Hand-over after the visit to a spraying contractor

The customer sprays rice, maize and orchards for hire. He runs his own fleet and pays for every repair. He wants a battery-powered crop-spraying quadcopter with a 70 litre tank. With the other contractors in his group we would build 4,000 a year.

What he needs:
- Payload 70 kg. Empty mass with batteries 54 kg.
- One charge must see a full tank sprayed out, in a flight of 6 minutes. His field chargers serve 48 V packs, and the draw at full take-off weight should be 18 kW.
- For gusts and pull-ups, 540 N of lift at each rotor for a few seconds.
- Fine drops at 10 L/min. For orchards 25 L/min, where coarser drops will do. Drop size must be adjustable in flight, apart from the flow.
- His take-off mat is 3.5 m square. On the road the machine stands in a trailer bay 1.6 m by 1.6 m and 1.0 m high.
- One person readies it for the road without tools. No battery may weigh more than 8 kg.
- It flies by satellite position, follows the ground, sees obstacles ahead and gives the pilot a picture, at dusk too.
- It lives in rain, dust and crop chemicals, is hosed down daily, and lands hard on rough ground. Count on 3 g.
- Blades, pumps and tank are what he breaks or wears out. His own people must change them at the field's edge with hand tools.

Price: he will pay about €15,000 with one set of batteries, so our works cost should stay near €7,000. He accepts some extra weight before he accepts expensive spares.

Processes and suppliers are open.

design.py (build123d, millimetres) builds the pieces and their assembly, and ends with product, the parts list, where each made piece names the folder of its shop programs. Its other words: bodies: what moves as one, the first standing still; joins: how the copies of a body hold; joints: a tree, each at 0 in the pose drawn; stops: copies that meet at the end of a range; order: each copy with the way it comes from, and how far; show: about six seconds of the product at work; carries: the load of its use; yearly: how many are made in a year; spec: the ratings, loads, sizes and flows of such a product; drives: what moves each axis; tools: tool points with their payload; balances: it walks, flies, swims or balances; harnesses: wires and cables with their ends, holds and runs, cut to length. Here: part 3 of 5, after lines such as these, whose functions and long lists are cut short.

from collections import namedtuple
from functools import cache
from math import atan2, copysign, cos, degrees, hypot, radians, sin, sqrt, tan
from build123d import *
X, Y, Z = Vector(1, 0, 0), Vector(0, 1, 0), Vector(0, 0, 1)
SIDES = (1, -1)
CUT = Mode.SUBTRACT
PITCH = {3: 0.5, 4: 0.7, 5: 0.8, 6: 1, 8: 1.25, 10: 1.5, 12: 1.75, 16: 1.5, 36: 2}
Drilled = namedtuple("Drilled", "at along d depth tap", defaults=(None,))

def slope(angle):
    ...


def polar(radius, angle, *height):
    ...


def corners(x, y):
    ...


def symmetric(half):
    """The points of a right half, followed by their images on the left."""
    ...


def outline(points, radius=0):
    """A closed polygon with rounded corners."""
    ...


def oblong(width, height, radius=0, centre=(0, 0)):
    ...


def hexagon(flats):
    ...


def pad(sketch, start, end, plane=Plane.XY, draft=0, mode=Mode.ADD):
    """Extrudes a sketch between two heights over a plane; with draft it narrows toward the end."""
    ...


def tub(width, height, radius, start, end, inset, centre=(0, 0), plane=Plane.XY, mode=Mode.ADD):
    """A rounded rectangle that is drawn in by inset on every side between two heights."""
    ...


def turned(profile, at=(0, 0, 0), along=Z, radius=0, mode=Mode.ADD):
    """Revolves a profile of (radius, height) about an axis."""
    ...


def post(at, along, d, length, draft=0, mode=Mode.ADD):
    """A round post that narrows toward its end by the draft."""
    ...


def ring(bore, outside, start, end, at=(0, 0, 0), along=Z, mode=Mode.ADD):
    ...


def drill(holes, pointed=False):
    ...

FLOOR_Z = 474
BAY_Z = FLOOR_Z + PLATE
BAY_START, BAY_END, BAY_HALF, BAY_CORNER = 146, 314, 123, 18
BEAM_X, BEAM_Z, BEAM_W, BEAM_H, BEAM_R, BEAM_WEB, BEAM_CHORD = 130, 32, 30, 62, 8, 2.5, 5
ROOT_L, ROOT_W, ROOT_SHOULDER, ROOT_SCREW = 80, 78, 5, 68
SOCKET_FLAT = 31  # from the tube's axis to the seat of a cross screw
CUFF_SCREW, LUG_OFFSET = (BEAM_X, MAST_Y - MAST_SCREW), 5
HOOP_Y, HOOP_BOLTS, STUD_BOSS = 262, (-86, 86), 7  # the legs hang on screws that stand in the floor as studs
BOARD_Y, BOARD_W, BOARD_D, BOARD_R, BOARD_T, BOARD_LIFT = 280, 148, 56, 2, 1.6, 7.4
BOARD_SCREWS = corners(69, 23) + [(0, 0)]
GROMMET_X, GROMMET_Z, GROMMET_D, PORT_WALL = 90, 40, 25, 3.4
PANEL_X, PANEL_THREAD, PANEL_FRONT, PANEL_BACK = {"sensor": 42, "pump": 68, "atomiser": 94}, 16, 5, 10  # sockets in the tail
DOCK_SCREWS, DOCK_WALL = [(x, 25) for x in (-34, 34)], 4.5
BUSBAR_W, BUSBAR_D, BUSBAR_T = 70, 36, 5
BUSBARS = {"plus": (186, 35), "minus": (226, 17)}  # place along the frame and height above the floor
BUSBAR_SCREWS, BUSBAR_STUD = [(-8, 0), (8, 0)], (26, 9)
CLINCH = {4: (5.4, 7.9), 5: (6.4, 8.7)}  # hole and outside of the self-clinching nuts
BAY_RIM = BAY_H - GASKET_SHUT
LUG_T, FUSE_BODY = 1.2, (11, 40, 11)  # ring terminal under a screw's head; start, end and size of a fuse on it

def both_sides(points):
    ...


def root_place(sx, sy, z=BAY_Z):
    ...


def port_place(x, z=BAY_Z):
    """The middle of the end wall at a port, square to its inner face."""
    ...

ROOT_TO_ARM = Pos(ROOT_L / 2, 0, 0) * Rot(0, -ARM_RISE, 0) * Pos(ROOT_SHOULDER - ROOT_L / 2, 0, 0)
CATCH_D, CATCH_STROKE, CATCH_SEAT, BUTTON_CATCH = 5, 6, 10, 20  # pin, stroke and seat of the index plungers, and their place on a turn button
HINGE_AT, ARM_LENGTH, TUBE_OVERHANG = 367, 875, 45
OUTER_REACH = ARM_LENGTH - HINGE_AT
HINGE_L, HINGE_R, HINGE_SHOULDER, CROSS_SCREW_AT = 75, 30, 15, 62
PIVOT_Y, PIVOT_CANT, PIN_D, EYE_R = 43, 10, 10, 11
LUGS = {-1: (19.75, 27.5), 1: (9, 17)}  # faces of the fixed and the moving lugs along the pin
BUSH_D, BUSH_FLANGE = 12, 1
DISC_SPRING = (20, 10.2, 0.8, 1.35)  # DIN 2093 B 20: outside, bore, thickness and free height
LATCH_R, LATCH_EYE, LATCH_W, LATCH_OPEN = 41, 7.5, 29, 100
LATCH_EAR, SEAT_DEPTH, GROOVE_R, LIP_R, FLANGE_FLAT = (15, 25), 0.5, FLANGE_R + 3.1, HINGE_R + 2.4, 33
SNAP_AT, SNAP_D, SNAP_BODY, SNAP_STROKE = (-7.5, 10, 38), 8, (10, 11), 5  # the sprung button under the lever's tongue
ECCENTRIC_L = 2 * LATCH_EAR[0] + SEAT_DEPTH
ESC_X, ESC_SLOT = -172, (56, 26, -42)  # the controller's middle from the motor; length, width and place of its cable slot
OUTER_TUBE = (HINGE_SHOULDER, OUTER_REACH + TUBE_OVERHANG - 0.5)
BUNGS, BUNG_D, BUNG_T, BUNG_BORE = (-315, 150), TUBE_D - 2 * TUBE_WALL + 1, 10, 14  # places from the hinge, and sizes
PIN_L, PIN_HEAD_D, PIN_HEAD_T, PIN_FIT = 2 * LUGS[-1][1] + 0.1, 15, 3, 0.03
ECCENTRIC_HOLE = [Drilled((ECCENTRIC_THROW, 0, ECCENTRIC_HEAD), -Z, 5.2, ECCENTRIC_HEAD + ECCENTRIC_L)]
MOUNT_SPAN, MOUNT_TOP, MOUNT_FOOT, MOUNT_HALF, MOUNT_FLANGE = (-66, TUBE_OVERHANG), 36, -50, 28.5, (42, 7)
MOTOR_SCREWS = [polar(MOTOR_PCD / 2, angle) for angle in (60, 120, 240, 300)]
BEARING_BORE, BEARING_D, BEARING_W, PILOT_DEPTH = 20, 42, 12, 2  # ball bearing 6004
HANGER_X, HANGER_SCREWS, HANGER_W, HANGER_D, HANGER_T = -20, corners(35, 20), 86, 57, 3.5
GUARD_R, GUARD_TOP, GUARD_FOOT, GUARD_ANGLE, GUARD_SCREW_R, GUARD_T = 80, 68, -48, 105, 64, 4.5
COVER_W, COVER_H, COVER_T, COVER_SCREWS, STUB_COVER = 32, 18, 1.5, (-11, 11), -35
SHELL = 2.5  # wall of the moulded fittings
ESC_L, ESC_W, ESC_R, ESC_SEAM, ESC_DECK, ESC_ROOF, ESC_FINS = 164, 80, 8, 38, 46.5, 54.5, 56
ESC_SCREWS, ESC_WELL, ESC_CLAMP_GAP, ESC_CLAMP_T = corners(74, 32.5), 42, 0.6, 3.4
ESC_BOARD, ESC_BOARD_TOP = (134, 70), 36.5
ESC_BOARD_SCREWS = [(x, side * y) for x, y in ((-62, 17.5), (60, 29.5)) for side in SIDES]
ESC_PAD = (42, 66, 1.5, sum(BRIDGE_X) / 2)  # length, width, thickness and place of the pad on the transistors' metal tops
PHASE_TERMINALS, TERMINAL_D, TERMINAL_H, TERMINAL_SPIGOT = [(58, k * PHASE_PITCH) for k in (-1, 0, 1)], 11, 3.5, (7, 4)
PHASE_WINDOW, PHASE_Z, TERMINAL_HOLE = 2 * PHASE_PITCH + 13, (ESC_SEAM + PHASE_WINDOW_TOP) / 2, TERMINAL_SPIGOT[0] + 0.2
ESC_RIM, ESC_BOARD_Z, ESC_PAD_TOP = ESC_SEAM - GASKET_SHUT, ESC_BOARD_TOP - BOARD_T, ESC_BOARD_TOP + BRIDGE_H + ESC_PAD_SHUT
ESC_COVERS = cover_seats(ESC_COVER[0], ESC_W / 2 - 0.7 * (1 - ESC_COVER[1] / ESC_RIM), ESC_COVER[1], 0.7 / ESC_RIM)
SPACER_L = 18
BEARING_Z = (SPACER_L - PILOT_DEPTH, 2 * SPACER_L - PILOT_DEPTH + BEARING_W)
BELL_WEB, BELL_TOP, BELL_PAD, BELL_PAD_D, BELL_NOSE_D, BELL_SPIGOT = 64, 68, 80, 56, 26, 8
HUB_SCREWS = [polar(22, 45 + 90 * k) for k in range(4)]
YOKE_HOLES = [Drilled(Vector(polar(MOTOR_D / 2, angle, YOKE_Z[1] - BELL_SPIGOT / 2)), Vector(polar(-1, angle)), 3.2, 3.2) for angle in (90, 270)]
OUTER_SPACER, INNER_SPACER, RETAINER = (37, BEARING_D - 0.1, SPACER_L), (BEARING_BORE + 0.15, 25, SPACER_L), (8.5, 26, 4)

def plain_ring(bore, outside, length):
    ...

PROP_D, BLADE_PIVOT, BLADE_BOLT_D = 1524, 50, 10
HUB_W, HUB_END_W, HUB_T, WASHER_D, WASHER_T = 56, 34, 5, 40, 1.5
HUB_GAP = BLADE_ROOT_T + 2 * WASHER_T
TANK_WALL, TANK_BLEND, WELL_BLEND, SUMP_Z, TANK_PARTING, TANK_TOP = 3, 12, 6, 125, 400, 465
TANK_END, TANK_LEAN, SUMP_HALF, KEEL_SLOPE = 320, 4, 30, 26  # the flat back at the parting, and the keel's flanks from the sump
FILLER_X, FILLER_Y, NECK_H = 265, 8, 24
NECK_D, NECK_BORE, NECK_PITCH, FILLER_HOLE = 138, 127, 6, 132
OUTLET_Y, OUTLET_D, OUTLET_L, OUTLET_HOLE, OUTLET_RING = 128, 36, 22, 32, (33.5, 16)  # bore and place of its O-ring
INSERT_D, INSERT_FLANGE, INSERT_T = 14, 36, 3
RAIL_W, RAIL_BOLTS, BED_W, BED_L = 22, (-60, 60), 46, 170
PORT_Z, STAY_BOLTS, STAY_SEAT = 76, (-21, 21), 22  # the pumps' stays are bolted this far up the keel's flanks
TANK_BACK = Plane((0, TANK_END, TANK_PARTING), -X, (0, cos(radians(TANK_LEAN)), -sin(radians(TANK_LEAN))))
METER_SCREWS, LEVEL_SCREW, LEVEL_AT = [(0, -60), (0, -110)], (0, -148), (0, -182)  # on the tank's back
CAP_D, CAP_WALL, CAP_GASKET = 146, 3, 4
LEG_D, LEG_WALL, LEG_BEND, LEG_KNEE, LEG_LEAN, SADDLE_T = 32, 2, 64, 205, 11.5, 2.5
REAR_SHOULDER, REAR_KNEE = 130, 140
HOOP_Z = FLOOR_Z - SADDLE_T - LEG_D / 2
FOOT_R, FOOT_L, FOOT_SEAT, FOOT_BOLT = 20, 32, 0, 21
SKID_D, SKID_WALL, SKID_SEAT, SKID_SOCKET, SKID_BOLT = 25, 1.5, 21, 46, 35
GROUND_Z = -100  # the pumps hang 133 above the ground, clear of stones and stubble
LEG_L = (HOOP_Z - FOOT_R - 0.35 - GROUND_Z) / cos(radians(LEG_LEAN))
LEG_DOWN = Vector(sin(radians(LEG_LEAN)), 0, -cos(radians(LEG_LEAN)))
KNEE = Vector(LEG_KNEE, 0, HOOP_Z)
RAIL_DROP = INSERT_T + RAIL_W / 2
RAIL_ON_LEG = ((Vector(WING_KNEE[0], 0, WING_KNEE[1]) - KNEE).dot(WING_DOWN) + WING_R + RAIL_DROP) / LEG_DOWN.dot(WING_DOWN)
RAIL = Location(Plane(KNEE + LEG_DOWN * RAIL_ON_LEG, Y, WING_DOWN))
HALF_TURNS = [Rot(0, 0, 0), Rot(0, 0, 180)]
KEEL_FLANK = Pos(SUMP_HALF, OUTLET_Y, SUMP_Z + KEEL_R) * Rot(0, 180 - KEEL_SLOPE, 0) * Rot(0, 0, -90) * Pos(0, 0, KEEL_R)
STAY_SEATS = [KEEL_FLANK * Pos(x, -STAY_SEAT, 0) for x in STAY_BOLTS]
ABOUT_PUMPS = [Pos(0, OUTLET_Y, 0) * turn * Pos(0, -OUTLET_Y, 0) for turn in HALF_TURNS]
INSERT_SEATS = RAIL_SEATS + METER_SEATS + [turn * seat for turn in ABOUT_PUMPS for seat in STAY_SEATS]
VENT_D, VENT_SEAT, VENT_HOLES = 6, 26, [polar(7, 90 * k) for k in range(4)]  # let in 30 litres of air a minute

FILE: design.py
def make_cap_gasket():
    return plain_ring(116, NECK_D + 2, CAP_GASKET)


def make_vent_valve():
    """The umbrella lies under the cap's holes, and opens inward as the tank empties."""
    with BuildPart() as valve:
        turned([(0, -2), (4, -2), (11, -0.6), (11, 0), (VENT_D / 2, 0), (VENT_D / 2, CAP_WALL), (4, CAP_WALL), (2, CAP_WALL + 3), (0, CAP_WALL + 3)])
    return valve.part


def make_filler_strainer():
    r = NECK_BORE / 2 - 3.5
    with BuildPart() as strainer:  # a mesh basket with a stem to lift it by, drawn as a plain shell
        turned([(0, -56), (44, -56), (r, -4), (r, 0), (r + 2.7, 0), (r + 2.7, 1), (r - 1, 1), (r - 1, -4), (43, -55), (3, -55), (3, 12), (0, 12)])
    return strainer.part


INSERT_TAP = [Drilled((0, 0, INSERT_T), -Z, 6, 14, "blind")]


def make_tank_insert():
    with BuildPart() as insert:
        post((0, 0, 0), Z, INSERT_FLANGE, INSERT_T)
        post((0, 0, 0), -Z, INSERT_D, 14)
        drill(INSERT_TAP)
    return insert.part


def make_tank_bed():
    """Lies on a rail, level with the inserts' flanges, and spreads the tank's weight: 0.55 bar."""
    with BuildPart() as bed:
        pad(oblong(BED_L, BED_W, 8), 0, INSERT_T)
        drill([Drilled((x, 0, 0), Z, INSERT_FLANGE + 1, INSERT_T) for x in RAIL_BOLTS])
    return bed.part


def make_tank_outlet():
    """A plain spigot with an O-ring; it carries no weight."""
    bore, place = OUTLET_RING
    with BuildPart() as outlet:
        ring(OUTLET_HOLE - 4, OUTLET_HOLE - 0.2, -TANK_WALL, 0)
        ring(OUTLET_HOLE - 4, OUTLET_D + 20, 0, INSERT_T)
        ring(OUTLET_HOLE - 4, OUTLET_D, 0, OUTLET_L)
        chamfer(outlet.edges().group_by(Axis.Z)[-1].sort_by(SortBy.RADIUS)[-1], 1.2)
        ring(bore, OUTLET_D, place - 1.4, place + 1.4, mode=CUT)
    return outlet.part


def make_level_sensor():
    """Senses through the wall; drawn on the tank's back."""
    with BuildPart() as sensor:
        post((*LEVEL_AT, 0), Z, 28, 14)
        pad(oblong(18, 44, 6, (0, LEVEL_SCREW[1] - 13)), INSERT_T, INSERT_T + 4)
        drill([Drilled((*LEVEL_SCREW, INSERT_T), Z, 6.6, 4)])
    return sensor.part


METER_X, METER_Y, METER_Z, METER_HALF = 48, -85, 22, 46
HOSE_D, HOSE_BORE = 13, 10


def make_flow_meter():
    """Two channels on one plate; drawn on the tank's back."""
    with BuildPart() as meter:
        pad(oblong(2 * METER_X + 30, 70, 8, (0, METER_Y)), INSERT_T, INSERT_T + 4)
        pad(oblong(2 * METER_X, 26, 2, (0, METER_Y)), INSERT_T, METER_Z + 6)
        for side in SIDES:
            post((side * METER_X, METER_Y, INSERT_T), Z, 52, 32)
            post((side * METER_X, METER_Y - METER_HALF, METER_Z), Y, HOSE_D + 2, 2 * METER_HALF)
            post((side * METER_X, METER_Y - METER_HALF, METER_Z), Y, HOSE_BORE - 2, 2 * METER_HALF, mode=CUT)
        drill([Drilled((x, y, INSERT_T), Z, 6.6, 4) for x, y in METER_SCREWS])
    return meter.part


# ---------------------------------------------------------------- Pumps

PORT_D, PUMP_FACE, PUMP_FLANGE_D, PUMP_FLANGE_T = 19, 42, 86, 4
PUMP_SCREWS = [polar(38, 45 + 90 * k) for k in range(4)]
CHAMBER_D, CHAMBER_L, PUMP_L, PUMP_WALL = 42, 16, 25, 3
IMPELLER_D, IMPELLER_BOSS, IMPELLER_BACK, IMPELLER_PLAY, VANES, VANE_T = 35, 13, 2, 0.7, 6, 2  # centrifugal: 15 L/min at 1.5 bar and 9000 rpm take 110 W
PUMP_SHAFT_D, PUMP_SHAFT_FLAT, PUMP_SHAFT_TIP, SEAL_D, SEAL_L = 8, 3, 10, 16, 5
IMPELLER_NOSE = 2  # the closed end of the hub, under its screw
PUMP_SHAFT_TAP = [Drilled((0, 0, PUMP_SHAFT_TIP - PUMP_L), Z, 3, 8, "blind")]
DELIVERY_X, DELIVERY_Z, DELIVERY_END, UNION_THREAD, UNION_L = -11.5, 10, 50, (12, 15), 13
ORING_BORE, ORING_CORD, ORING_GROOVE = 62, 2, 1.55
PUMP_MOTOR_D, PUMP_MOTOR_L = 54, 86
PILOT_L, PILOT_FIT = 1.5, 0.1  # the motor's spigot centres it in the seal's bore
FILTER_D, FILTER_TOP, BOWL_MOUTH, DRAIN_THREAD, DRAIN_L = 28, 20, -30, 36, 12
MANIFOLD_TOP = SUMP_Z - INSERT_T - 2 - PORT_Z
MANIFOLD_HOLES = [Drilled((0, 0, BOWL_MOUTH), Z, DRAIN_THREAD - PITCH[DRAIN_THREAD], 18), Drilled((0, 0, BOWL_MOUTH), Z, DRAIN_THREAD, 15, "blind")]


def manifold_socket(top):
    bore, floor = OUTLET_D / 2 + 0.25, FILTER_TOP + 3
    return [(0, FILTER_TOP), (11, FILTER_TOP), (11.1, floor), (bore - 0.1, floor), (bore + 0.12, MANIFOLD_TOP - 2), (bore + 1, MANIFOLD_TOP), (bore + 1, top), (0, top)]


def manifold_bowl(bottom):
    cored = MANIFOLD_HOLES[0].d / 2 - 0.1
    return [(0, bottom), (cored, bottom), (cored, BOWL_MOUTH), (cored - 0.5, FILTER_TOP), (0, FILTER_TOP)]


def make_pump_manifold(holes=MANIFOLD_HOLES):
    """A strainer bowl that plugs onto the tank's outlet; its two flanges are the covers of the pumps."""
    r, back = OUTLET_D / 2 + 3, PUMP_FACE - PUMP_FLANGE_T
    flange = [(0, back - 0.35)] + symmetric([(50, back + 0.3), (50, PUMP_FACE)])
    with BuildPart() as tee:
        turned([(0, BOWL_MOUTH), (r, BOWL_MOUTH), (r, -16), (r - 1, -14), (r - 1, FILTER_TOP), (r, FILTER_TOP + 3), (r, MANIFOLD_TOP), (0, MANIFOLD_TOP)])
        post((-back - 1, 0, 0), X, PORT_D + 7, 2 * back + 2)
        for side in SIDES:
            with BuildPart():
                post((0, 0, 0), side * X, PUMP_FLANGE_D, PUMP_FACE)
                pad(outline([(side * x, y) for y, x in flange]), -50, 50, mode=Mode.INTERSECT)
            post((side * PUMP_FACE, 0, 0), -side * X, PORT_D + 1, PUMP_FACE, 0.7, CUT)
            drill([Drilled((side * PUMP_FACE, y, z), -side * X, 4.5, PUMP_FLANGE_T + 1) for y, z in PUMP_SCREWS])
        turned(manifold_socket(MANIFOLD_TOP + 1), mode=CUT)
        turned(manifold_bowl(BOWL_MOUTH - 1), mode=CUT)
        drill(holes)
    return tee.part


def make_outlet_filter():
    """Stands on the drain plug and comes out with it, dirt inside."""
    foot = BOWL_MOUTH + DRAIN_L
    with BuildPart() as cage:  # the stainless mesh over its windows is left off
        ring(FILTER_D - 5, FILTER_D, foot, FILTER_TOP)
        for z in (foot, FILTER_TOP - 3):
            ring(FILTER_D - 5, FILTER_D + 4.4, z, z + 3)
        pad(oblong(18, 26, 3), -FILTER_D, FILTER_D, Plane.YZ, mode=CUT)
    return cage.part


def make_drain_plug():
    with BuildPart() as plug:  # its seal is drawn as part of the flange
        post((0, 0, 0), Z, DRAIN_THREAD, DRAIN_L)
        post((0, 0, 0), -Z, DRAIN_THREAD + 7, 3)
        pad(oblong(DRAIN_THREAD, 5, 2), 0, -10)
        post((0, 0, 0), Z, FILTER_D - 5, DRAIN_L, mode=CUT)
    return plug.part


def make_outlet_o_ring():
    with BuildPart() as seal:
        Torus((OUTLET_RING[0] + ORING_CORD) / 2, ORING_CORD / 2)
    return seal.part


# A stay's leaf lies behind a pump motor's flange, and its foot on two inserts. Its y counts up from the start of the bend.
STAY_T, STAY_W, STAY_X, STAY_BEND = 3, 68, PUMP_FACE + PUMP_L + PUMP_FLANGE_T, 90 - KEEL_SLOPE
STAY_BOLT, STAY_SETBACK = (STAY_SEATS[0] * Pos(0, 0, INSERT_T)).position, 2 * STAY_T * slope(STAY_BEND / 2)
STAY_Z = STAY_BOLT.Z - (STAY_BOLT.X - STAY_X) * slope(KEEL_SLOPE) - STAY_SETBACK
STAY_REACH = (STAY_BOLT.X - STAY_X) / cos(radians(KEEL_SLOPE)) - STAY_SETBACK


def stay_leaves():
    axis, (x, y) = PORT_Z - STAY_Z, PUMP_SCREWS[0]
    leaves = []
    for end, holes, d in ((axis + y - 7, both_sides([(x, axis + y)]), 4.5), (STAY_REACH + 13, [(bolt, STAY_REACH) for bolt in STAY_BOLTS], 7)):
        with BuildSketch() as leaf:
            add(oblong(STAY_W, abs(end), 0, (0, end / 2)))
            fillet(leaf.vertices().filter_by_position(Axis.Y, end - 1, end + 1), 5)
            with Locations(holes):
                Circle(d / 2, mode=CUT)
            with Locations((0, axis)):
                Circle(PUMP_MOTOR_D / 2 + 1, mode=CUT)
        leaves.append(leaf.sketch)
    return leaves


def make_pump_stay():
    (leaf, foot), bend = stay_leaves(), Axis((0, 0, 2 * STAY_T), X)
    with BuildPart() as stay:
        pad(leaf, 0, STAY_T)
        revolve(Plane.XZ * oblong(STAY_W, STAY_T, 0, (0, STAY_T / 2)), bend, STAY_BEND)
        pad(foot, 0, STAY_T, Plane(Pos(bend.position) * Rot(STAY_BEND, 0, 0) * Pos(-bend.position)))
    return stay.part


DELIVERY_TAP = [Drilled((DELIVERY_X, DELIVERY_END, DELIVERY_Z), -Y, UNION_THREAD[0], UNION_THREAD[1] + 2.7, "blind")]


def make_pump_body(holes=DELIVERY_TAP):
    """The liquid enters on the axis, and leaves the round chamber along its tangent."""
    groove = ORING_BORE / 2
    with BuildPart() as body:
        post((0, 0, 0), Z, PUMP_FLANGE_D, PUMP_FLANGE_T, 1.5)
        post((0, 0, 0), Z, CHAMBER_D + 2 * PUMP_WALL + 0.4, CHAMBER_L + PUMP_WALL, 1)
        post((0, 0, CHAMBER_L), Z, SEAL_D + 6.6, PUMP_L - CHAMBER_L, 2)
        post((DELIVERY_X, 0, DELIVERY_Z), Y, 17.8, DELIVERY_END, 0.55)
        for x, y in PUMP_SCREWS:
            post((x, y, 0), Z, 9.6, PUMP_L, 0.6)
            post((x, y, 0), Z, 5, PUMP_L, 0.6, CUT)
        post((0, 0, 0), Z, CHAMBER_D, CHAMBER_L, 0.55, CUT)
        post(DELIVERY_TAP[0].at, -Y, 10.6, DELIVERY_END, 0.55, CUT)
        drill(holes)
        ring(2 * groove, 2 * groove + 5.4, 0, ORING_GROOVE, mode=CUT)
        drill([Drilled((0, 0, PUMP_L), -Z, SEAL_D, PILOT_L + SEAL_L), Drilled((0, 0, CHAMBER_L), Z, PUMP_SHAFT_D + 0.6, 5)])
    return body.part


def make_hose_union():
    d, length = UNION_THREAD
    with BuildPart() as union:
        pad(hexagon(17), 0, UNION_L)
        ring(15, 22, 4, 5, mode=CUT)
        post((0, 0, 0), -Z, d, length)
        drill([Drilled((0, 0, UNION_L), -Z, 8, UNION_L + length)])
    return union.part


def flatted(d, flat):
    """A round with one flat, for a shaft or its hub."""
    with BuildSketch() as section:
        Circle(d / 2)
        add(oblong(d, d, 0, (flat + d / 2, 0)), mode=CUT)
    return section.sketch


def make_impeller():
    """Half open; it is pressed onto the shaft's flat and screwed to its end."""
    back = CHAMBER_L - IMPELLER_PLAY
    root, eye = back - IMPELLER_BACK, IMPELLER_BOSS / 2 + 1.5
    with BuildPart() as impeller:
        post((0, 0, root), Z, IMPELLER_D + 1, IMPELLER_BACK)
        post((0, 0, root), -Z, IMPELLER_BOSS, root - PUMP_SHAFT_TIP + IMPELLER_NOSE, 3)
        with PolarLocations((IMPELLER_D / 2 + eye) / 2, VANES):
            tub(IMPELLER_D / 2 - eye, VANE_T, 0.8, root, IMPELLER_PLAY, 0.2)
        pad(flatted(PUMP_SHAFT_D - 0.06, PUMP_SHAFT_FLAT), PUMP_SHAFT_TIP, back, mode=CUT)
        drill([Drilled((0, 0, PUMP_SHAFT_TIP), -Z, 3.4, IMPELLER_NOSE)])
    return impeller.part


def make_shaft_seal():
    return plain_ring(PUMP_SHAFT_D, SEAL_D + 0.25, SEAL_L)


def make_pump_o_ring():
    with BuildPart() as seal:
        Torus((ORING_BORE + ORING_CORD) / 2, ORING_CORD / 2)
    return seal.part


def make_pump_motor():
    with BuildPart() as motor:
        post((0, 0, 0), Z, PUMP_MOTOR_D, PUMP_MOTOR_L)
        fillet(motor.edges().sort_by(Axis.Z)[-1], 4)
        post((0, 0, 0), Z, PUMP_FLANGE_D, PUMP_FLANGE_T)
        post((0, 0, 0), -Z, SEAL_D - PILOT_FIT, PILOT_L)
        for z in range(40, 76, 6):
            ring(PUMP_MOTOR_D - 5, PUMP_MOTOR_D, z, z + 3, mode=CUT)
        drill([Drilled((0, 0, -PILOT_L), Z, PUMP_SHAFT_D + 0.06, PILOT_L + 30)] + [Drilled((x, y, 0), Z, 4.5, PUMP_FLANGE_T) for x, y in PUMP_SCREWS])
    return motor.part


def make_pump_motor_shaft():
    with BuildPart() as shaft:
        post((0, 0, 30), -Z, PUMP_SHAFT_D, 30 + PUMP_L - CHAMBER_L)
        pad(flatted(PUMP_SHAFT_D, PUMP_SHAFT_FLAT), 0, PUMP_SHAFT_TIP - PUMP_L)
        drill(PUMP_SHAFT_TAP)
    return shaft.part


# ---------------------------------------------------------------- Atomisers
# z runs up the stalk, from the middle of its flange.

STALK_LEAN, STALK_D, STALK_END_D, STALK_L = 10, 54, 48, 210
HOSE_PORT = (24, -14, -96)  # width, top and bottom
SHROUD_L, SHROUD_LAP, SHROUD_FLOOR = 104, 18, 3
SHROUD_Z = SHROUD_LAP - STALK_L - SHROUD_L
SPINDLE_D, SPINDLE_BORE, SPINDLE_JETS, SPINDLE_END = 12, 8, 5, (8, 3)  # hollow, with four jets; diameter and flat of its end
SPINNER_D, SPINNER_L, SPINNER_SCREWS, SPINNER_LEAD = 40, 80, [(0, -14), (0, 14)], 15
VALVE_L, VALVE_THREAD = 30, (12, 10)
DISC_D, DISC_T, DISC_DROP, DISC_RIBS = 68, 2, 11, 24
DISH_DEPTH, DISC_HUB = 5, 5
DISC_SEAT = DISC_T - DISC_DROP - DISH_DEPTH
SHROUD_SCREW_R = STALK_END_D / 2 + SHELL + 0.2
STALK_LEANING = Rot(0, STALK_LEAN, 0)
STALK_HOLES = [Drilled((STALK_LEANING * Pos(x, y, 0)).position, -STALK_LEANING.z_axis.direction, 4.5, HANGER_T) for x, y in HANGER_SCREWS]
STALK_HOLES += [Drilled((0, side * SHROUD_SCREW_R, SHROUD_LAP / 2 - STALK_L), -side * Y, 2.3, 11) for side in SIDES]
SHROUD_HOLES = [Drilled((0, side * SHROUD_SCREW_R, SHROUD_L - SHROUD_LAP / 2), -side * Y, 3.2, 4) for side in SIDES]
SPINNER_TAPS = [Drilled((x, y, 0), Z, 3, 6.5, "blind") for x, y in SPINNER_SCREWS] + [Drilled((0, 0, SPINNER_L), -Z, VALVE_THREAD[0], VALVE_THREAD[1] + 3, "blind")]


def make_atomiser_stalk(holes=STALK_HOLES):
    flange = Plane(STALK_LEANING)
    taper = degrees(atan2((STALK_D - STALK_END_D) / 2, STALK_L))
    with BuildPart() as stalk:
        tub(HANGER_W + 20, HANGER_D, 6, 12, -18, 0.4, (10, 0))
        pad(oblong(200, 200), 0, -HANGER_T, flange, mode=Mode.INTERSECT)
        post((0, 0, -STALK_L), Z, STALK_END_D, STALK_L + 10, -taper)
        for side in SIDES:
            with BuildPart():
                tub(60, 4, 0, 0, -115, 1.05, (36, side * 10))
                pad(outline([(62, 0), (62, -30), (36, -96), (18, -115), (0, -115), (0, 0)]), -30, 30, Plane.XZ, mode=Mode.INTERSECT)
        pad(oblong(200, 200), 0, 40, flange, mode=CUT)
        post((0, 0, -STALK_L), Z, STALK_END_D - 2 * SHELL, STALK_L + 10, -taper, CUT)
        for side in SIDES:
            tub(6, 6, 0, -STALK_L, SHROUD_LAP - STALK_L, 0.2, (0, side * (STALK_END_D / 2 - 4)))
        width, top, bottom = HOSE_PORT
        tub(width, top - bottom, 11, -15, -30, -0.3, (0, (top + bottom) / 2), Plane.YZ, CUT)
        drill(holes)
    return stalk.part


def make_atomiser_shroud(holes=SHROUD_HOLES):
    r, ledge = STALK_END_D / 2, SHROUD_L - SHROUD_LAP
    with BuildPart() as shroud:
        turned([(0, 0), (r - 0.5, 0), (r + 0.6, 1.5), (r + SHELL - 0.2, ledge - 3), (r + SHELL + 0.3, SHROUD_L), (r + 0.5, SHROUD_L), (r + 0.25, ledge), (r - 1, ledge), (r - 1.8, SHROUD_FLOOR), (0, SHROUD_FLOOR)])
        drill([Drilled(polar(SPINNER_D / 2, 45 + 90 * k, 0), Z, 3.6, SHROUD_FLOOR) for k in range(4)])  # drain, and let the disc draw air past the motor
        drill([Drilled((x, y, 0), Z, 3.4, SHROUD_FLOOR) for x, y in SPINNER_SCREWS] + [Drilled((0, 0, 0), Z, SPINDLE_D + 2, SHROUD_FLOOR)] + holes)
    return shroud.part

def make_spray_disc():
    """The spindle's jets wet the dish all round. The liquid climbs it and runs out between the ribs; a notch crosses each rib near the rim."""
    r, seat = DISC_D / 2, DISC_T - DISH_DEPTH
    with BuildPart() as disc:
        with BuildSketch(Plane.XY.offset(DISC_T)):
            with PolarLocations(r - 4.4, DISC_RIBS):
                Rectangle(8, 1.4)
        extrude(amount=3)
        ring(DISC_D - 8, DISC_D - 5, DISC_T + 1, DISC_T + 3, mode=CUT)
        turned([(0, seat), (10, seat), (20, DISC_T), (r, DISC_T), (r, 0), (20.5, 0), (10.5, seat - DISC_T), (7, seat - DISC_T), (6.8, seat - DISC_HUB), (0, seat - DISC_HUB)])
        pad(flatted(SPINDLE_END[0] + 0.1, SPINDLE_END[1] + 0.05), seat - DISC_HUB, seat, mode=CUT)
    return disc.part


SPINDLE_TOP, SPINDLE_STUD = SPINNER_L - VALVE_THREAD[1] - 5, 10.5


def make_atomiser_motor():
    """The liquid enters on top, and passes a rotary seal into the hollow spindle."""
    with BuildPart() as motor:
        ring(SPINDLE_BORE, SPINNER_D, 0, SPINNER_L)
        drill([Drilled((0, 0, 0), Z, SPINDLE_D + 0.06, SPINDLE_TOP)] + SPINNER_TAPS)
    return motor.part


def make_atomiser_spindle():
    jets = DISC_SEAT + 1 + SPINDLE_JETS / 2
    with BuildPart() as spindle:
        post((0, 0, DISC_SEAT), Z, SPINDLE_D, SPINDLE_TOP - DISC_SEAT)
        pad(flatted(*SPINDLE_END), DISC_SEAT, DISC_SEAT - DISC_HUB + 0.5)
        post((0, 0, DISC_SEAT), -Z, 6, DISC_HUB + SPINDLE_STUD)
        drill([Drilled((0, 0, DISC_SEAT + 1.5), Z, SPINDLE_BORE, SPINNER_L)])
        for way in (X, Y):
            drill([Drilled(Z * jets - way * SPINDLE_D, way, SPINDLE_JETS, 2 * SPINDLE_D)])
    return spindle.part


def make_anti_drip_valve():
    """Its cap nut stands over the shroud's rim, where a spanner reaches it before the shroud goes onto the stalk."""
    with BuildPart() as valve:
        pad(hexagon(17), 0, VALVE_L)
        ring(15, 22, 6, VALVE_L - 10, mode=CUT)
        post((0, 0, 0), -Z, *VALVE_THREAD)
        drill([Drilled((0, 0, VALVE_L), -Z, SPINDLE_BORE, VALVE_L + VALVE_THREAD[1])])
    return valve.part


# ---------------------------------------------------------------- Landing frame

def on_leg(distance, side=1):
    """A point on a leg's axis, down from its knee."""
    point = KNEE + LEG_DOWN * distance
    return Vector(side * point.X, 0, point.Z)


# Each M6 clamps the hoop between two saddles; a sleeve through all three keeps it from crushing the tube
SADDLE_FACE = LEG_D / 2 + SADDLE_T
SLEEVE_D, SLEEVE_BORE, SLEEVE_L = 8, 6.6, 2 * SADDLE_FACE - 0.2
HOOP_SEATS = [Plane((x, 0, HOOP_Z), X, Z) for x in HOOP_BOLTS] + [Plane(on_leg(RAIL_ON_LEG, side), on_leg(1, side) - on_leg(0, side), -Y) for side in SIDES]
HOOP_HOLES = [Drilled(seat.origin - seat.z_dir * LEG_D / 2, seat.z_dir, SLEEVE_D + 0.2, LEG_D) for seat in HOOP_SEATS]
ACROSS_LEG = {side: Y.cross(on_leg(1, side) - on_leg(0, side)) for side in SIDES}
HOOP_HOLES += [Drilled(on_leg(LEG_L - FOOT_BOLT, side) - way * LEG_D / 2, way, 5.5, LEG_D) for side, way in ACROSS_LEG.items()]


# The corners of each hoop's right half. The rear one's shoulders slope down behind the tank.
HOOP_CORNERS = {"front": [on_leg(LEG_L - FOOT_SEAT), KNEE], "rear": [on_leg(LEG_L - FOOT_SEAT), on_leg(REAR_KNEE), Vector(REAR_SHOULDER, 0, HOOP_Z)]}


def hoop_path(end):
    return [Vector(x, 0, z) for x, z in symmetric([(corner.X, corner.Z) for corner in HOOP_CORNERS[end]])]


def bent_hoop(end):
    with BuildPart() as hoop:
        with BuildLine() as path:
            FilletPolyline(*hoop_path(end), radius=LEG_BEND)
        with BuildSketch(Plane(on_leg(LEG_L - FOOT_SEAT), z_dir=-LEG_DOWN)):
            Circle(LEG_D / 2)
            Circle(LEG_D / 2 - LEG_WALL, mode=CUT)
        sweep(path=path.line)
        drill(HOOP_HOLES)
    return hoop.part


def make_leg_hoop():
    return bent_hoop("front")


def make_rear_hoop():
    return bent_hoop("rear")


def make_crush_sleeve():
    return plain_ring(SLEEVE_BORE, SLEEVE_D, SLEEVE_L)


SADDLE_L, RAIL_SADDLE_L, SADDLE_W = 18, 32, 26
SADDLE_HOLES = [Drilled((0, 0, SADDLE_FACE), -Z, SLEEVE_D + 0.2, SADDLE_T + 2)]


def saddle_section():
    with BuildSketch() as section:
        add(oblong(SADDLE_W, 9, 0.5, (0, SADDLE_FACE - 4.5)))
        Circle(LEG_D / 2, mode=CUT)
    return section.sketch


def cut_saddle(length):
    with BuildPart() as saddle:
        pad(saddle_section(), -length / 2, length / 2, Plane.YZ)
        drill(SADDLE_HOLES)
    return saddle.part


def make_hoop_saddle():
    return cut_saddle(SADDLE_L)


def make_rail_saddle():
    return cut_saddle(RAIL_SADDLE_L)


SKID_BOSS = SKID_D / 2 + 3.5
FOOT_BOLTS = [((0, 0, FOOT_BOLT), FOOT_R + 0.5), ((SKID_BOLT, 0, 0), SKID_BOSS + 0.5)]  # place, and half the grip
FOOT_HOLES = [Drilled(Vector(at) + Y * half, -Y, 5.5, 2 * half) for at, half in FOOT_BOLTS]


def foot_socket():
    bore = LEG_D / 2 + 0.1
    return [(0, -16.5), (6, -16.5), (12.5, -12), (bore - 1, -7.5), (bore - 0.8, FOOT_SEAT), (bore, FOOT_SEAT), (bore + 0.3, FOOT_L), (0, FOOT_L)]


def make_foot(holes=FOOT_HOLES):
    """An elbow that takes a leg along z and a skid along x."""
    with BuildPart() as foot:
        turned([(0, -FOOT_R), (FOOT_R, -FOOT_R), (FOOT_R, 6), (FOOT_R - 1.6, FOOT_L), (0, FOOT_L)])
        fillet(foot.edges().sort_by(Axis.Z)[0], FOOT_R - 2)
        post((0, 0, 0), X, 2 * SKID_BOSS, SKID_SOCKET)
        for at, half in FOOT_BOLTS:
            for side in SIDES:
                post(at, side * Y, 15, half, 4)
        turned(foot_socket(), mode=CUT)
        post((SKID_SEAT, 0, 0), X, SKID_D + 0.2, SKID_SOCKET - SKID_SEAT, -0.55, CUT)
        with BuildPart(mode=CUT):
            post((SKID_SEAT, 0, 0), -X, SKID_D - 1.4, SKID_SEAT, 0.55)
            turned([(r and r + 2.8, z) for r, z in foot_socket()], mode=CUT)
        drill(holes)
    return foot.part


SKID_HALF, RAIL_HALF = HOOP_Y - SKID_SEAT, HOOP_Y - LEG_D / 2 - SADDLE_T
SKID_HOLES = [Drilled((side * (HOOP_Y - SKID_BOLT), SKID_D / 2, 0), -Y, 5.5, SKID_D) for side in SIDES]
RAIL_HOLES = [Drilled((x, 0, RAIL_W / 2), -Z, 6.6, RAIL_W) for x in RAIL_BOLTS] + [Drilled((side * RAIL_HALF, 0, 0), -side * X, 6, 16, "blind") for side in SIDES]


def make_skid():
    with BuildPart() as skid:
        ring(SKID_D - 2 * SKID_WALL, SKID_D, -SKID_HALF, SKID_HALF, along=X)
        drill(SKID_HOLES)
    return skid.part


def rail_section():
    """A box with a screw port between two webs, which carry the heads of the tank's bolts."""
    with BuildSketch() as section:
        RectangleRounded(RAIL_W, RAIL_W, 2.5)
        RectangleRounded(RAIL_W - 4, RAIL_W - 4, 1, mode=CUT)
        with GridLocations(8.8, 0, 2, 1):
            Rectangle(2, RAIL_W - 2)
        Circle(5.2)
        Circle(2.3, mode=CUT)
    return section.sketch


def make_tank_rail():
    with BuildPart() as rail:
        pad(rail_section(), -RAIL_HALF, RAIL_HALF, Plane.YZ)
        drill(RAIL_HOLES)
    return rail.part


# ---------------------------------------------------------------- Standard parts

# Head diameter, head height and key size.
HEADS = {"ISO4762": {3: (5.5, 3, 2.5), 4: (7, 4, 3), 5: (8.5, 5, 4), 6: (10, 6, 5)},
         "ISO7380": {3: (5.7, 1.65, 2), 4: (7.6, 2.2, 2.5), 5: (9.5, 2.75, 3), 6: (10.5, 3.3, 4), 8: (14, 4.4, 5)},
         "TAPPING": {2.9: (5.5, 2.4, 2), 3.5: (6.6, 2.9, 2.5)},
         "ISO7379": {6: (10, 4.5, 3), 10: (16, 7, 5)}}
NUTS = {4: (7, 3.2, 5), 5: (8, 4.7, 6.2), 6: (10, 5.2, 7), 8: (13, 6.8, 9.2)}  # across flats, hexagon and whole height
WASHER_M6 = (6.4, 12, 1.6)
SHOULDER_THREADS = {6: (5, 9.5), 10: (8, 13)}  # thread and its length


def key_socket(standard, d):
    _, height, key = HEADS[standard][d]
    pad(hexagon(key), height, 0.45 * height, mode=CUT)


def make_screw(standard, d, length):
    head, height, key = HEADS[standard][d]
    with BuildPart() as screw:
        post((0, 0, 0), Z, head, height)
        fillet(screw.edges().sort_by(Axis.Z)[-1], 0.1 * d if standard == "ISO4762" else min(0.85 * height, 0.45 * (head - 1.2 * key)))
        turned([(0, 0), (d / 2, 0), (d / 2, 0.12 * d - length), (0.38 * d, -length), (0, -length)])
        key_socket(standard, d)
    return screw.part


def make_shoulder_screw(d, length):
    head, height, _ = HEADS["ISO7379"][d]
    with BuildPart() as screw:
        post((0, 0, 0), Z, head, height)
        chamfer(screw.edges().sort_by(Axis.Z)[-1], 0.6)
        post((0, 0, 0), -Z, d - 0.03, length)
        post((0, 0, -length), -Z, *SHOULDER_THREADS[d])
        key_socket("ISO7379", d)
    return screw.part


def make_locknut(d):
    flats, body, height = NUTS[d]
    with BuildPart() as nut:
        pad(hexagon(flats), 0, body)
        post((0, 0, body), Z, 0.94 * flats, height - body, 20)
        post((0, 0, 0), Z, d, height, mode=CUT)
    return nut.part


def make_washer():
    return plain_ring(*WASHER_M6)


def make_clinch_nut(d):
    hole, outside = CLINCH[d]
    with BuildPart() as nut:
        ring(d, outside, 0, 2)
        ring(d, hole, -0.9, 0)
    return nut.part


def make_hexagon_screw(d, length):
    with BuildPart() as screw:
        pad(hexagon(NUTS[d][0]), 0, 4)
        turned([(0, 0), (d / 2, 0), (d / 2, 0.12 * d - length), (0.38 * d, -length), (0, -length)])
    return screw.part


def make_rubber_washer():
    return plain_ring(6, 11, 3)


# ---------------------------------------------------------------- Assembly

PLACES, BODIES, JOINS, ORDER = {}, {"frame": []}, [], []
JOINTS, STOPS, DRIVES = [], [], []
FLIP = Rot(180, 0, 0)


def facing(at, way):
    """A place whose z points along a way."""
    return Location(Plane(Vector(at), z_dir=Vector(way)))


class Station:
    """A frame in which copies are placed; it notes their body and their step in the order of assembly."""

    def __init__(self, frame=Location(), body="frame", steps=ORDER):
        self.frame, self.body, self.steps = frame, body, steps

    def at(self, place=Location(), body=None):
        return Station(self.frame * place, body or self.body, self.steps)

    def aside(self):
        """The same frame on a bench of its own, for a group."""
        return Station(self.frame, self.body, [])

    def point(self, *at):
        return [round(v, 4) for v in (self.frame * Pos(*at)).position]

    def way(self, along, length=1):
        return [round(v, 6) for v in (self.frame * Pos(Vector(along).normalized() * length)).position - self.frame.position]

    def name(self, piece, place=Location()):
        PLACES.setdefault(piece, []).append(self.frame * place)
        copy = f"{piece}-{len(PLACES[piece])}"
        BODIES.setdefault(self.body, []).append(copy)
        return copy

    def step(self, names, way, travel):
        self.steps.append({"put": names, "from": self.way(way), "travel": travel} if self.steps else {"put": names})

    def put_all(self, piece, places, way=Z, travel=30, **joins):
        names = [self.name(piece, place) for place in places]
        self.step(names, way, travel)
        JOINS.extend([name, other, kind] for kind, other in joins.items() for name in names)
        return names

    def put(self, piece, place=Location(), way=Z, travel=30, **joins):
        return self.put_all(piece, [place], way, travel, **joins)[0]

    def screw(self, piece, seats, way=Z, travel=0):
        """Screws or nuts on their seats; they come from the side that way points to."""
        return self.put_all(piece, [facing(seat, way) for seat in seats], way, travel or (SCREWS[piece][2] + 2 if piece in SCREWS else 10))

    def screw_from_beside(self, piece, seats, drop):
        """Screws or nuts that are brought in along y, and then driven upward."""
        for seat in seats:
            self.steps.append({"put": [self.name(piece, facing(seat, -Z))], "path": [self.way(-Z, drop), self.way(Y * seat[1], 40)]})

    def take(self, title, bench, way, travel):
        self.steps.append({"group": title, "steps": bench.steps})
        self.step(["@" + title], way, travel)

    def joint(self, name, kind, at, axis, **more):
        """Adds a joint, and gives the station of the body that it moves."""
        JOINTS.append({"name": name, "type": kind, "on": self.body, "moves": name, "at": self.point(*at), "axis": self.way(axis), **more})
        return self.at(body=name)


def stop(joint, at, *between):
    STOPS.append({"joint": joint, "at": at, "between": list(between)})


def drive(joint, by, rated, peak, rpm):
    DRIVES.append({"joint": joint, "by": by, "rated": rated, "peak": peak, "speed": 6 * rpm, "brake": False})


def on_level(points, z):
    return [(x, y, z) for x, y in points]


# Every machine screw without a locknut is set in thread locker, and every fitting in thread sealant.
SCREWS = {f"Cap screw M{d}x{length}": ("ISO4762", d, length) for d, length in ((4, 16), (4, 40), (4, 45), (4, 55), (5, 25), (5, 40), (5, 50), (6, 16), (6, 50))}
SCREWS |= {f"Button screw M{d}x{length}": ("ISO7380", d, length) for d, length in ((3, 6), (3, 8), (4, 10), (5, 8), (5, 12), (5, 16), (5, 45), (6, 12), (6, 35), (8, 16))}
SCREWS |= {"Hexagon screw M6x55": ("ISO4017", 6, 55)}
SCREWS |= {f"Tapping screw {d}x{length}": ("TAPPING", d, length) for d, length in ((2.9, 9.5), (2.9, 13), (3.5, 16))}
WORLD = Station(Pos(0, 0, -GROUND_Z))  # lifts all that is drawn until the feet stand on z = 0
ENDS = {"tail": WORLD, "nose": WORLD.at(Rot(0, 0, 180))}
FEED_SIDES = {"tail": -1, "nose": 1}
FITTED = {}  # copies and stations that the wiring and the loads refer to


# Side, end, and the angle of the propeller from x.
ARMS = {"front right": (1, -1, 57), "front left": (-1, -1, 126), "rear left": (-1, 1, 36), "rear right": (1, 1, 148)}


def assemble_frame():
    floor = Pos(0, 0, BAY_Z)
    FITTED["tail"] = WORLD.put("Tail frame", floor)
    beams = WORLD.put_all("Side beam", [turn * Pos(BEAM_X, 0, BAY_Z + BEAM_Z) for turn in HALF_TURNS], -Y, 60, glue=FITTED["tail"])
    FITTED["nose"] = ENDS["nose"].put("Nose frame", floor, Y, 60)
    JOINS.extend([beam, FITTED["nose"], "glue"] for beam in beams)
    for (title, end), board in zip(ENDS.items(), ("Payload board", "Distribution board")):
        end.screw("Button screw M5x8", on_level(both_sides([CUFF_SCREW]), FLOOR_Z), -Z)
        end.screw("Hexagon screw M6x55", [(x, HOOP_Y, BAY_Z + STUD_BOSS) for x in HOOP_BOLTS])
        assemble_power(end.at(floor), title)
        assemble_bay(end, title, board)


def assemble_power(bay, title):
    FITTED[title, "dock"] = bay.put("Battery socket", way=-Y, travel=110)
    bay.screw("Button screw M4x10", [(x, BAY_START + DOCK_WALL, z) for x, z in DOCK_SCREWS], Y)
    for pole, (y, z) in BUSBARS.items():
        bay.put("Busbar", Pos(0, y, z), travel=60)
        bay.screw("Button screw M5x12", [(x, y, z + BUSBAR_T) for x, _ in BUSBAR_SCREWS])
        if pole == "plus":
            side = FEED_SIDES[title]
            FITTED[title, "fuse"] = bay.put(f"{title.title()} fuse", Pos(side * BUSBAR_STUD[0], y - BUSBAR_STUD[1], z + BUSBAR_T) * HALF_TURNS[side < 0])
        studs = bay.screw("Button screw M5x8", [(u, y + v, z + BUSBAR_T + LUG_T) for u, v in corners(*BUSBAR_STUD)])
        FITTED[title, pole] = dict(zip(corners(1, 1), studs))


def assemble_bay(end, title, board):
    end.put(board, Pos(0, BOARD_Y, BAY_Z + BOARD_LIFT), travel=70)
    end.screw("Button screw M3x8", [(x, BOARD_Y + y, BAY_Z + BOARD_LIFT + BOARD_T) for x, y in BOARD_SCREWS])
    end.put("Tray gasket", Pos(0, 0, BAY_Z + BAY_RIM), glue=FITTED[title])
    if title == "nose":
        end.put("Grommet", port_place(GROMMET_X), Y, 10, snap=FITTED[title])
        return
    for side in SIDES:
        for unit, x in PANEL_X.items():
            port = end.at(port_place(side * x))
            FITTED[unit, side] = (port, port.put("Sensor socket" if unit == "sensor" else "Power socket", travel=15))
            port.screw("Panel nut", [(0, 0, -PORT_WALL / 2 - 0.03)], -Z)


def pump_bolts(pump, seats, screw, head):
    for x, y in seats:
        pump.put("Locknut M4", facing((x, y, -PUMP_FLANGE_T - 0.03), -Z), Y * y, 60)
    pump.screw(screw, on_level(seats, head))


def assemble_pump(tee, side, title):
    """Gives the pump's place, and its two upper screws, which go in with the stay."""
    place = Pos(side * PUMP_FACE, 0, 0) * Rot(0, side * 90, 0)
    pump = tee.at(place)
    bench = pump.aside()
    body = bench.put("Pump body")
    bench.put("Shaft seal", Pos(0, 0, PUMP_L - PILOT_L - SEAL_L), press=body)
    union = bench.put("Hose union", facing(DELIVERY_TAP[0].at, Y), Y)
    turning = bench.joint(title, "hinge", (0, 0, 0), -Z)
    motor = [bench.name("Pump motor", Pos(0, 0, PUMP_L)), turning.name("Pump motor shaft", Pos(0, 0, PUMP_L))]
    bench.step(motor, Z, 30)
    turning.put("Impeller", way=-Z, press=motor[1])
    turning.screw("Button screw M3x8", [(0, 0, PUMP_SHAFT_TIP - IMPELLER_NOSE)], -Z)
    bench.put("Pump O-ring", Pos(0, 0, ORING_GROOVE / 2), -Z)
    pump.take(title, bench, Z, 40)
    pump_bolts(pump, [at for at in PUMP_SCREWS if side * at[0] > 0], "Cap screw M4x40", PUMP_L + PUMP_FLANGE_T)
    drive(title, motor, 0.13, 0.3, 9000)
    FITTED[title] = (pump, union, motor[0])
    return place, [at for at in PUMP_SCREWS if side * at[0] < 0]


def assemble_pumps(bench):
    for turn in ABOUT_PUMPS:
        bench.put("Pump stay", turn * Pos(STAY_X, OUTLET_Y, STAY_Z) * Plane.YZ.location, -Z)
        bench.at(turn * KEEL_FLANK).screw("Button screw M6x12", [(x, -STAY_SEAT, INSERT_T + STAY_T) for x in STAY_BOLTS])
    tee = bench.at(Pos(0, OUTLET_Y, PORT_Z))
    twin = tee.aside()
    twin.put("Pump manifold")
    pumps = [assemble_pump(twin, 1, "right pump"), assemble_pump(twin, -1, "left pump")]
    tee.take("twin pump", twin, -Z, 50)
    for place, seats in pumps:
        pump_bolts(tee.at(place), seats, "Cap screw M4x45", PUMP_L + PUMP_FLANGE_T + STAY_T)
    tee.put("Outlet filter", way=-Z, travel=55)
    tee.put("Drain plug", Pos(0, 0, BOWL_MOUTH), -Z, DRAIN_L + 2)


def assemble_hoop(bench, end):
    """A leg hoop with its feet, sleeves and saddles; drawn for the tail, and turned half round for the nose."""
    place = bench.at(HALF_TURNS[end < 0] * Pos(0, HOOP_Y, 0))
    hoop = place.aside()
    tube = hoop.put("Rear hoop" if end > 0 else "Leg hoop")
    feet = [hoop.at(Location(Plane(on_leg(LEG_L, side), -Y, on_leg(0, side) - on_leg(1, side)))) for side in SIDES]
    for foot in feet:
        foot.put("Foot", way=-Z, travel=60)
        foot_bolt(foot, *FOOT_BOLTS[0])
    for seat, saddle in zip(HOOP_SEATS, ["Hoop saddle"] * 2 + ["Rail saddle"] * 2):
        bolted = hoop.at(seat.location)
        bolted.put("Crush sleeve", Pos(0, 0, -SADDLE_FACE), -Z, SLEEVE_L + 2, glue=tube)
        bolted.put(saddle, glue=tube)
        bolted.put(saddle, FLIP, -Z, glue=tube)
    place.take("rear legs" if end > 0 else "front legs", hoop, Y, 120)
    place.screw("Cap screw M6x50", [seat.origin + Y * SADDLE_FACE for seat in HOOP_SEATS[2:]], Y)
    return [bench.at(bench.frame.inverse() * foot.frame) for foot in feet]


def foot_bolt(foot, at, half):
    out = Y * (1 if foot.way(Y)[0] * foot.frame.position.X > 0 else -1)
    foot.screw("Cap screw M5x50" if half > FOOT_R else "Cap screw M5x40", [Vector(at) + out * half], out)
    foot.screw("Locknut M5", [Vector(at) - out * half], -out)


def assemble_payload():
    """Tank, pumps and landing frame come off the aircraft as one, after four nuts, four plugs and two hoses."""
    bench = WORLD.aside()
    tank = bench.put("Tank")
    FITTED["necks"] = bench.put_all("Filler neck", [Pos(side * FILLER_X, FILLER_Y, TANK_TOP) for side in SIDES], weld=tank)
    for seat in INSERT_SEATS:
        bench.at(seat).put("Tank insert", weld=tank)
    back = bench.at(TANK_BACK.location)
    back.put("Level sensor")
    back.put("Flow meter")
    back.screw("Button screw M6x12", on_level(METER_SCREWS + [LEVEL_SCREW], INSERT_T + 4))
    bench.put("Tank outlet", Pos(0, OUTLET_Y, SUMP_Z) * FLIP, -Z, weld=tank)
    bench.put("Outlet O-ring", Pos(0, OUTLET_Y, SUMP_Z - OUTLET_RING[1]), -Z)
    assemble_pumps(bench)
    for title, turn in zip(("right rail", "left rail"), HALF_TURNS):
        rail = bench.at(turn * RAIL)
        bedded = rail.aside()
        bedded.put("Tank bed", Pos(0, 0, -RAIL_DROP), -Z, glue=bedded.put("Tank rail"))
        rail.take(title, bedded, Z, 30)
        rail.screw("Button screw M6x35", [(x, 0, RAIL_W / 2) for x in RAIL_BOLTS])
    feet = assemble_hoop(bench, -1)
    for foot in feet:
        foot.put("Skid", Pos(HOOP_Y, 0, 0), X, 50)
    for foot in feet + assemble_hoop(bench, 1):
        foot_bolt(foot, *FOOT_BOLTS[1])
    WORLD.take("spraying system", bench, -Z, 60)
    for end in ENDS.values():
        end.screw_from_beside("Locknut M6", [(x, HOOP_Y, HOOP_Z - SADDLE_FACE) for x in HOOP_BOLTS], 8.5)


def cross_screws(station, x):
    for side in SIDES:
        station.screw("Button screw M5x8", [(x, side * SOCKET_FLAT, 0)], side * Y)


def plunger(seat, title, body="Catch body", pin="Catch pin", stroke=CATCH_STROKE):
    """Gives its body and its sprung pin."""
    catch = seat.joint(title, "slide", (0, 0, 0), Z * stroke, range=[0, abs(stroke)])
    unit = JOINTS[-1]["holds_by"] = [seat.name(body), catch.name(pin)]
    seat.step(unit, Z, 20)
    for at in (0, abs(stroke)):
        stop(title, at, *unit)
    return unit


def assemble_hinge(title, hand, fold, parked):
    """Inner tube, folding joint and latch; gives the station of the outer arm."""
    handed = "right" if hand > 0 else "left"
    sx, sy, _ = ARMS[title]
    arm = WORLD.at(root_place(sx, sy) * ROOT_TO_ARM)
    tube = arm.put("Inner tube", way=X, travel=80, glue=FITTED["tail" if sy > 0 else "nose"])
    cross_screws(arm, ROOT_SCREW - ROOT_SHOULDER)
    hinge = arm.at(Pos(HINGE_AT, 0, 0))
    bungs = [hinge.put("Tube bung", facing((BUNGS[0] - BUNG_T / 2, 0, 0), X), X, HINGE_AT, press=tube)]
    fixed = hinge.put(f"Fixed hinge {handed}", way=X, travel=80, glue=tube)
    cross_screws(hinge, -CROSS_SCREW_AT)
    pivot = Pos(0, hand * PIVOT_Y, 0) * Rot(0, PIVOT_CANT, 0)
    catch_out = {f"{title} catch": SNAP_STROKE}
    x, y, z = SNAP_AT
    sleeve, button = plunger(hinge.at(Pos(x, hand * y, z)), f"{title} catch", "Snap body", "Snap button", -SNAP_STROKE)
    JOINS.append([sleeve, fixed, "press"])
    outer = hinge.joint(f"{title} arm", "hinge", pivot.position, hand * pivot.z_axis.direction, range=[0, fold], after={**catch_out, f"{title} latch": LATCH_OPEN, **parked})
    bench = outer.aside()
    moving = bench.put(f"Moving hinge {title}")
    outer_tube = bench.put("Outer tube", way=X, travel=80, glue=moving)
    FITTED[title, "bungs"] = bungs + [bench.put("Tube bung", facing((BUNGS[1] - BUNG_T / 2, 0, 0), X), X, OUTER_REACH, press=outer_tube)]
    cross_screws(bench, CROSS_SCREW_AT)
    bench.put("End bung", facing((OUTER_TUBE[1] - BUNG_T, 0, 0), X), X, press=outer_tube)
    bushes = [bench.at(pivot).put("Hinge bush", facing((0, 0, up * LUGS[1][1]), up * Z), up * Z, 12, press=moving) for up in SIDES]
    outer.take(f"{title} outer arm", bench, pivot.x_axis.direction, 40)
    for up in SIDES:
        seat = hinge.at(pivot * Rot(0, 90 - 90 * up, 0) * Pos(0, 0, LUGS[1][1] + BUSH_FLANGE))
        nested = seat.aside()
        springs = [nested.put("Disc spring", Pos(0, 0, z)) for z in (0, DISC_SPRING[2])]
        seat.take(f"{title} {'upper' if up > 0 else 'lower'} springs", nested, hand * Y, 30)
    pin = hinge.at(pivot * Pos(0, 0, LUGS[-1][1]))
    pin.put("Hinge pin", travel=60, press=fixed)
    pin.screw("Washer M6", [(0, 0, -PIN_L)], -Z)
    pin.screw("Button screw M6x12", [(0, 0, -PIN_L - WASHER_M6[2])], -Z)
    latch_side = Rot(0, 0, 90 - 90 * hand)
    latch = hinge.joint(f"{title} latch", "hinge", (0, 0, -LATCH_R), hand * X, range=[0, LATCH_OPEN], after=catch_out)
    lever = latch.put("Latch lever", latch_side, -hand * Y, 60)
    latch.steps[-1]["aside"] = {button: latch.way(-Z, SNAP_STROKE)}
    eccentric = hinge.at(Location(Plane((LATCH_EAR[0], 0, -LATCH_R), Z, X)))
    eccentric.put("Latch eccentric", travel=ECCENTRIC_L + 2)
    eccentric.screw("Button screw M5x45", [ECCENTRIC_HOLE[0].at])
    folding, latching = JOINTS[-2:]
    folding["holds_by"] = [springs[0], bushes[-1]]
    latching["holds_by"] = [button, lever]
    for at in (0, fold):
        stop(outer.body, at, moving, fixed)
    for at in (0, LATCH_OPEN):
        stop(latch.body, at, lever, fixed)
    FITTED[title, "tubes"] = (hinge, tube, outer_tube)
    return outer, outer_tube


def assemble_motor(tip, title, hand, spin, guarded):
    """Gives the station of the rotor."""
    motor = tip.at(Pos(0, 0, MOUNT_TOP))
    bench = motor.aside()
    rotor = bench.joint(f"{title} rotor", "hinge", (0, 0, BEARING_Z[1]), hand * Z).at(Rot(0, 0, spin))
    base = bench.put("Motor base")
    for z in reversed(BEARING_Z):
        rings = [bench.name("Bearing outer ring", Pos(0, 0, z)), rotor.name("Bearing inner ring", Pos(0, 0, z))]
        bench.step(rings, -Z, 65)
        JOINS.extend([[rings[0], base, "press"], [rings[1], base.replace("base", "shaft"), "press"]])
        if z == BEARING_Z[1]:
            bench.put("Outer spacer", Pos(0, 0, z - SPACER_L), -Z, 50)
            rotor.put("Inner spacer", Pos(0, 0, z - SPACER_L), -Z, 50)
    stator = bench.put("Stator", travel=60, glue=base)
    turning = rotor.aside()
    bell = turning.put("Motor bell")
    turning.put("Motor shaft", travel=70, press=bell)
    magnets = turning.put("Magnet ring", way=-Z, travel=50, press=bell)
    for hole in YOKE_HOLES:
        turning.screw("Button screw M3x6", [hole.at], -hole.along)
    bench.take(f"{title} bell", turning, Z, 70)
    rotor.put("Shaft retainer", Pos(0, 0, BEARING_Z[0] - RETAINER[2]), -Z)
    rotor.screw("Button screw M8x16", [(0, 0, BEARING_Z[0] - RETAINER[2])], -Z)
    bench.put("Outer spacer", Pos(0, 0, -PILOT_DEPTH), -Z)
    motor.take(f"{title} motor", bench, Z, 40)
    motor.screw_from_beside("Cap screw M6x16", on_level(MOTOR_SCREWS, -MOUNT_FLANGE[1]), 17)
    if guarded:
        guard = motor.at(Rot(0, 0, hand * GUARD_ANGLE))
        guard.put("Motor guard", way=X)
        guard.screw("Button screw M4x10", [polar(GUARD_SCREW_R, side * 15, -GUARD_T) for side in SIDES], -Z)
    drive(rotor.body, [stator, magnets], 26, 40, 2000)  # hover takes 24 N m at 1550 rpm with 124 kg, and 25 N m at 1590 rpm with 132 kg
    FITTED[title, "stator"] = stator
    return Station(rotor.frame, rotor.body)


def assemble_propeller(rotor, title, hand):
    hub = rotor.at(Pos(0, 0, BELL_PAD))
    bench = hub.aside()
    pivots = [(side * BLADE_PIVOT, 0) for side in SIDES]
    top = 2 * HUB_T + HUB_GAP
    bench.put("Hub plate")
    spacer = bench.put("Hub spacer", Pos(0, 0, HUB_T))
    washers = bench.put_all("Friction washer", [Pos(at) for at in on_level(pivots, HUB_T)])
    for k, turn in enumerate(HALF_TURNS):
        folding = bench.at(turn * Pos(BLADE_PIVOT, 0, top / 2)).joint(f"{title} blade {k + 1}", "hinge", (0, 0, 0), Z, range=[-90, 90])
        sense, shots = "CCW" if hand > 0 else "CW", folding.aside()
        blade = shots.put(f"Blade {sense}", overmould=shots.put(f"Blade spar {sense}"))
        folding.take(folding.body, shots, Z, 30)
        JOINTS[-1]["holds_by"] = [washers[k], blade]
        for at in (-90, 90):
            stop(folding.body, at, blade, spacer)
    bench.put_all("Friction washer", [Pos(at) for at in on_level(pivots, top - HUB_T - WASHER_T)])
    FITTED[title, "hub"] = bench.put("Hub plate", Pos(0, 0, top - HUB_T))
    bench.screw("Shoulder screw 10x25", on_level(pivots, top), travel=42)  # 1 shorter than the stack, so the nut sets the blade's friction
    bench.screw("Locknut M8", on_level(pivots, 0), -Z, 14)
    hub.take(f"{title} propeller", bench, Z, 30)
    hub.screw("Cap screw M5x40", on_level(HUB_SCREWS, top))


def side_covers(station, seats):
    for seat in seats:
        station.at(seat).put("Side cover", travel=10)
        station.at(seat).screw("Tapping screw 2.9x9.5", [(x, 0, COVER_T) for x in COVER_SCREWS])


def assemble_controller(tip, title, tube):
    case = tip.at(Pos(ESC_X, 0, 0))
    FITTED[title, "tray"] = case.put("Controller tray", clamp=tube)
    bench = case.aside()
    board = FITTED[title, "board"] = bench.put("Controller board", Pos(0, 0, ESC_BOARD_Z))
    bench.put_all("Phase terminal", [Pos(at) for at in on_level(PHASE_TERMINALS, ESC_BOARD_TOP)], solder=board)
    case.take(f"{title} bridge", bench, Z, 30)
    case.screw("Tapping screw 2.9x13", on_level(ESC_BOARD_SCREWS, ESC_BOARD_TOP))
    gasket = case.put("Controller gasket", Pos(0, 0, ESC_RIM), glue=FITTED[title, "tray"])
    window = Pos(ESC_L / 2 - 3, 0, PHASE_Z) * Plane.YZ.location
    case.put("Phase grommet", window * HALF_TURNS[1], glue=gasket)
    FITTED[title, "phases"] = case.screw("Button screw M5x8", on_level(PHASE_TERMINALS, ESC_BOARD_TOP + TERMINAL_H + LUG_T))
    sink = case.aside()
    lid = sink.put("Controller lid")
    sink.put("Thermal pad", Pos(0, 0, ESC_PAD_TOP - ESC_PAD[2]), -Z, glue=lid)
    sink.put("Phase grommet", window, X, glue=lid)
    case.take(f"{title} heat sink", sink, Z, 30)
    case.put("Controller clamp", way=-Z, clamp=tube)
    case.screw("Cap screw M4x55", on_level(ESC_SCREWS, ESC_WELL), travel=70)
    case.screw("Locknut M4", on_level(ESC_SCREWS, -ESC_CLAMP_GAP - ESC_CLAMP_T), -Z)
    side_covers(case, ESC_COVERS)


def assemble_atomiser(hanger, title):
    stalk = hanger.at(STALK_LEANING.inverse())
    hanger.put("Atomiser stalk", STALK_LEANING.inverse(), -Z)
    hanger.screw_from_beside("Button screw M4x10", on_level(HANGER_SCREWS, -HANGER_T), 14)
    head = stalk.at(Pos(0, 0, SHROUD_Z))
    bench = head.aside()
    bench.put("Atomiser shroud")
    axle = bench.at(Pos(0, 0, SHROUD_FLOOR))
    turning = axle.joint(f"{title} disc", "hinge", (0, 0, 0), Z)
    motor = [axle.name("Atomiser motor"), turning.name("Atomiser spindle")]
    axle.step(motor, Z, SHROUD_L + 30)
    axle.screw("Button screw M3x8", on_level(SPINNER_SCREWS, -SHROUD_FLOOR), -Z)
    valve = axle.put("Anti-drip valve", Pos(0, 0, SPINNER_L), travel=45)
    turning.put("Spray disc", Pos(0, 0, -DISC_DROP), -Z)
    turning.screw("Washer M6", [(0, 0, DISC_SEAT - DISC_HUB)], -Z, 14)
    turning.screw("Locknut M6", [(0, 0, DISC_SEAT - DISC_HUB - WASHER_M6[2])], -Z, 14)
    head.take(f"{title} atomiser", bench, -Z, 30)
    for hole in SHROUD_HOLES:
        head.screw("Tapping screw 2.9x13", [hole.at], -hole.along)
    drive(turning.body, motor, 0.2, 0.4, 16000)  # holds its speed to 6.2 L/min, which empties the tank in one flight; more flow gives coarser drops
    FITTED[title, "atomiser"] = (stalk, valve, motor[0])
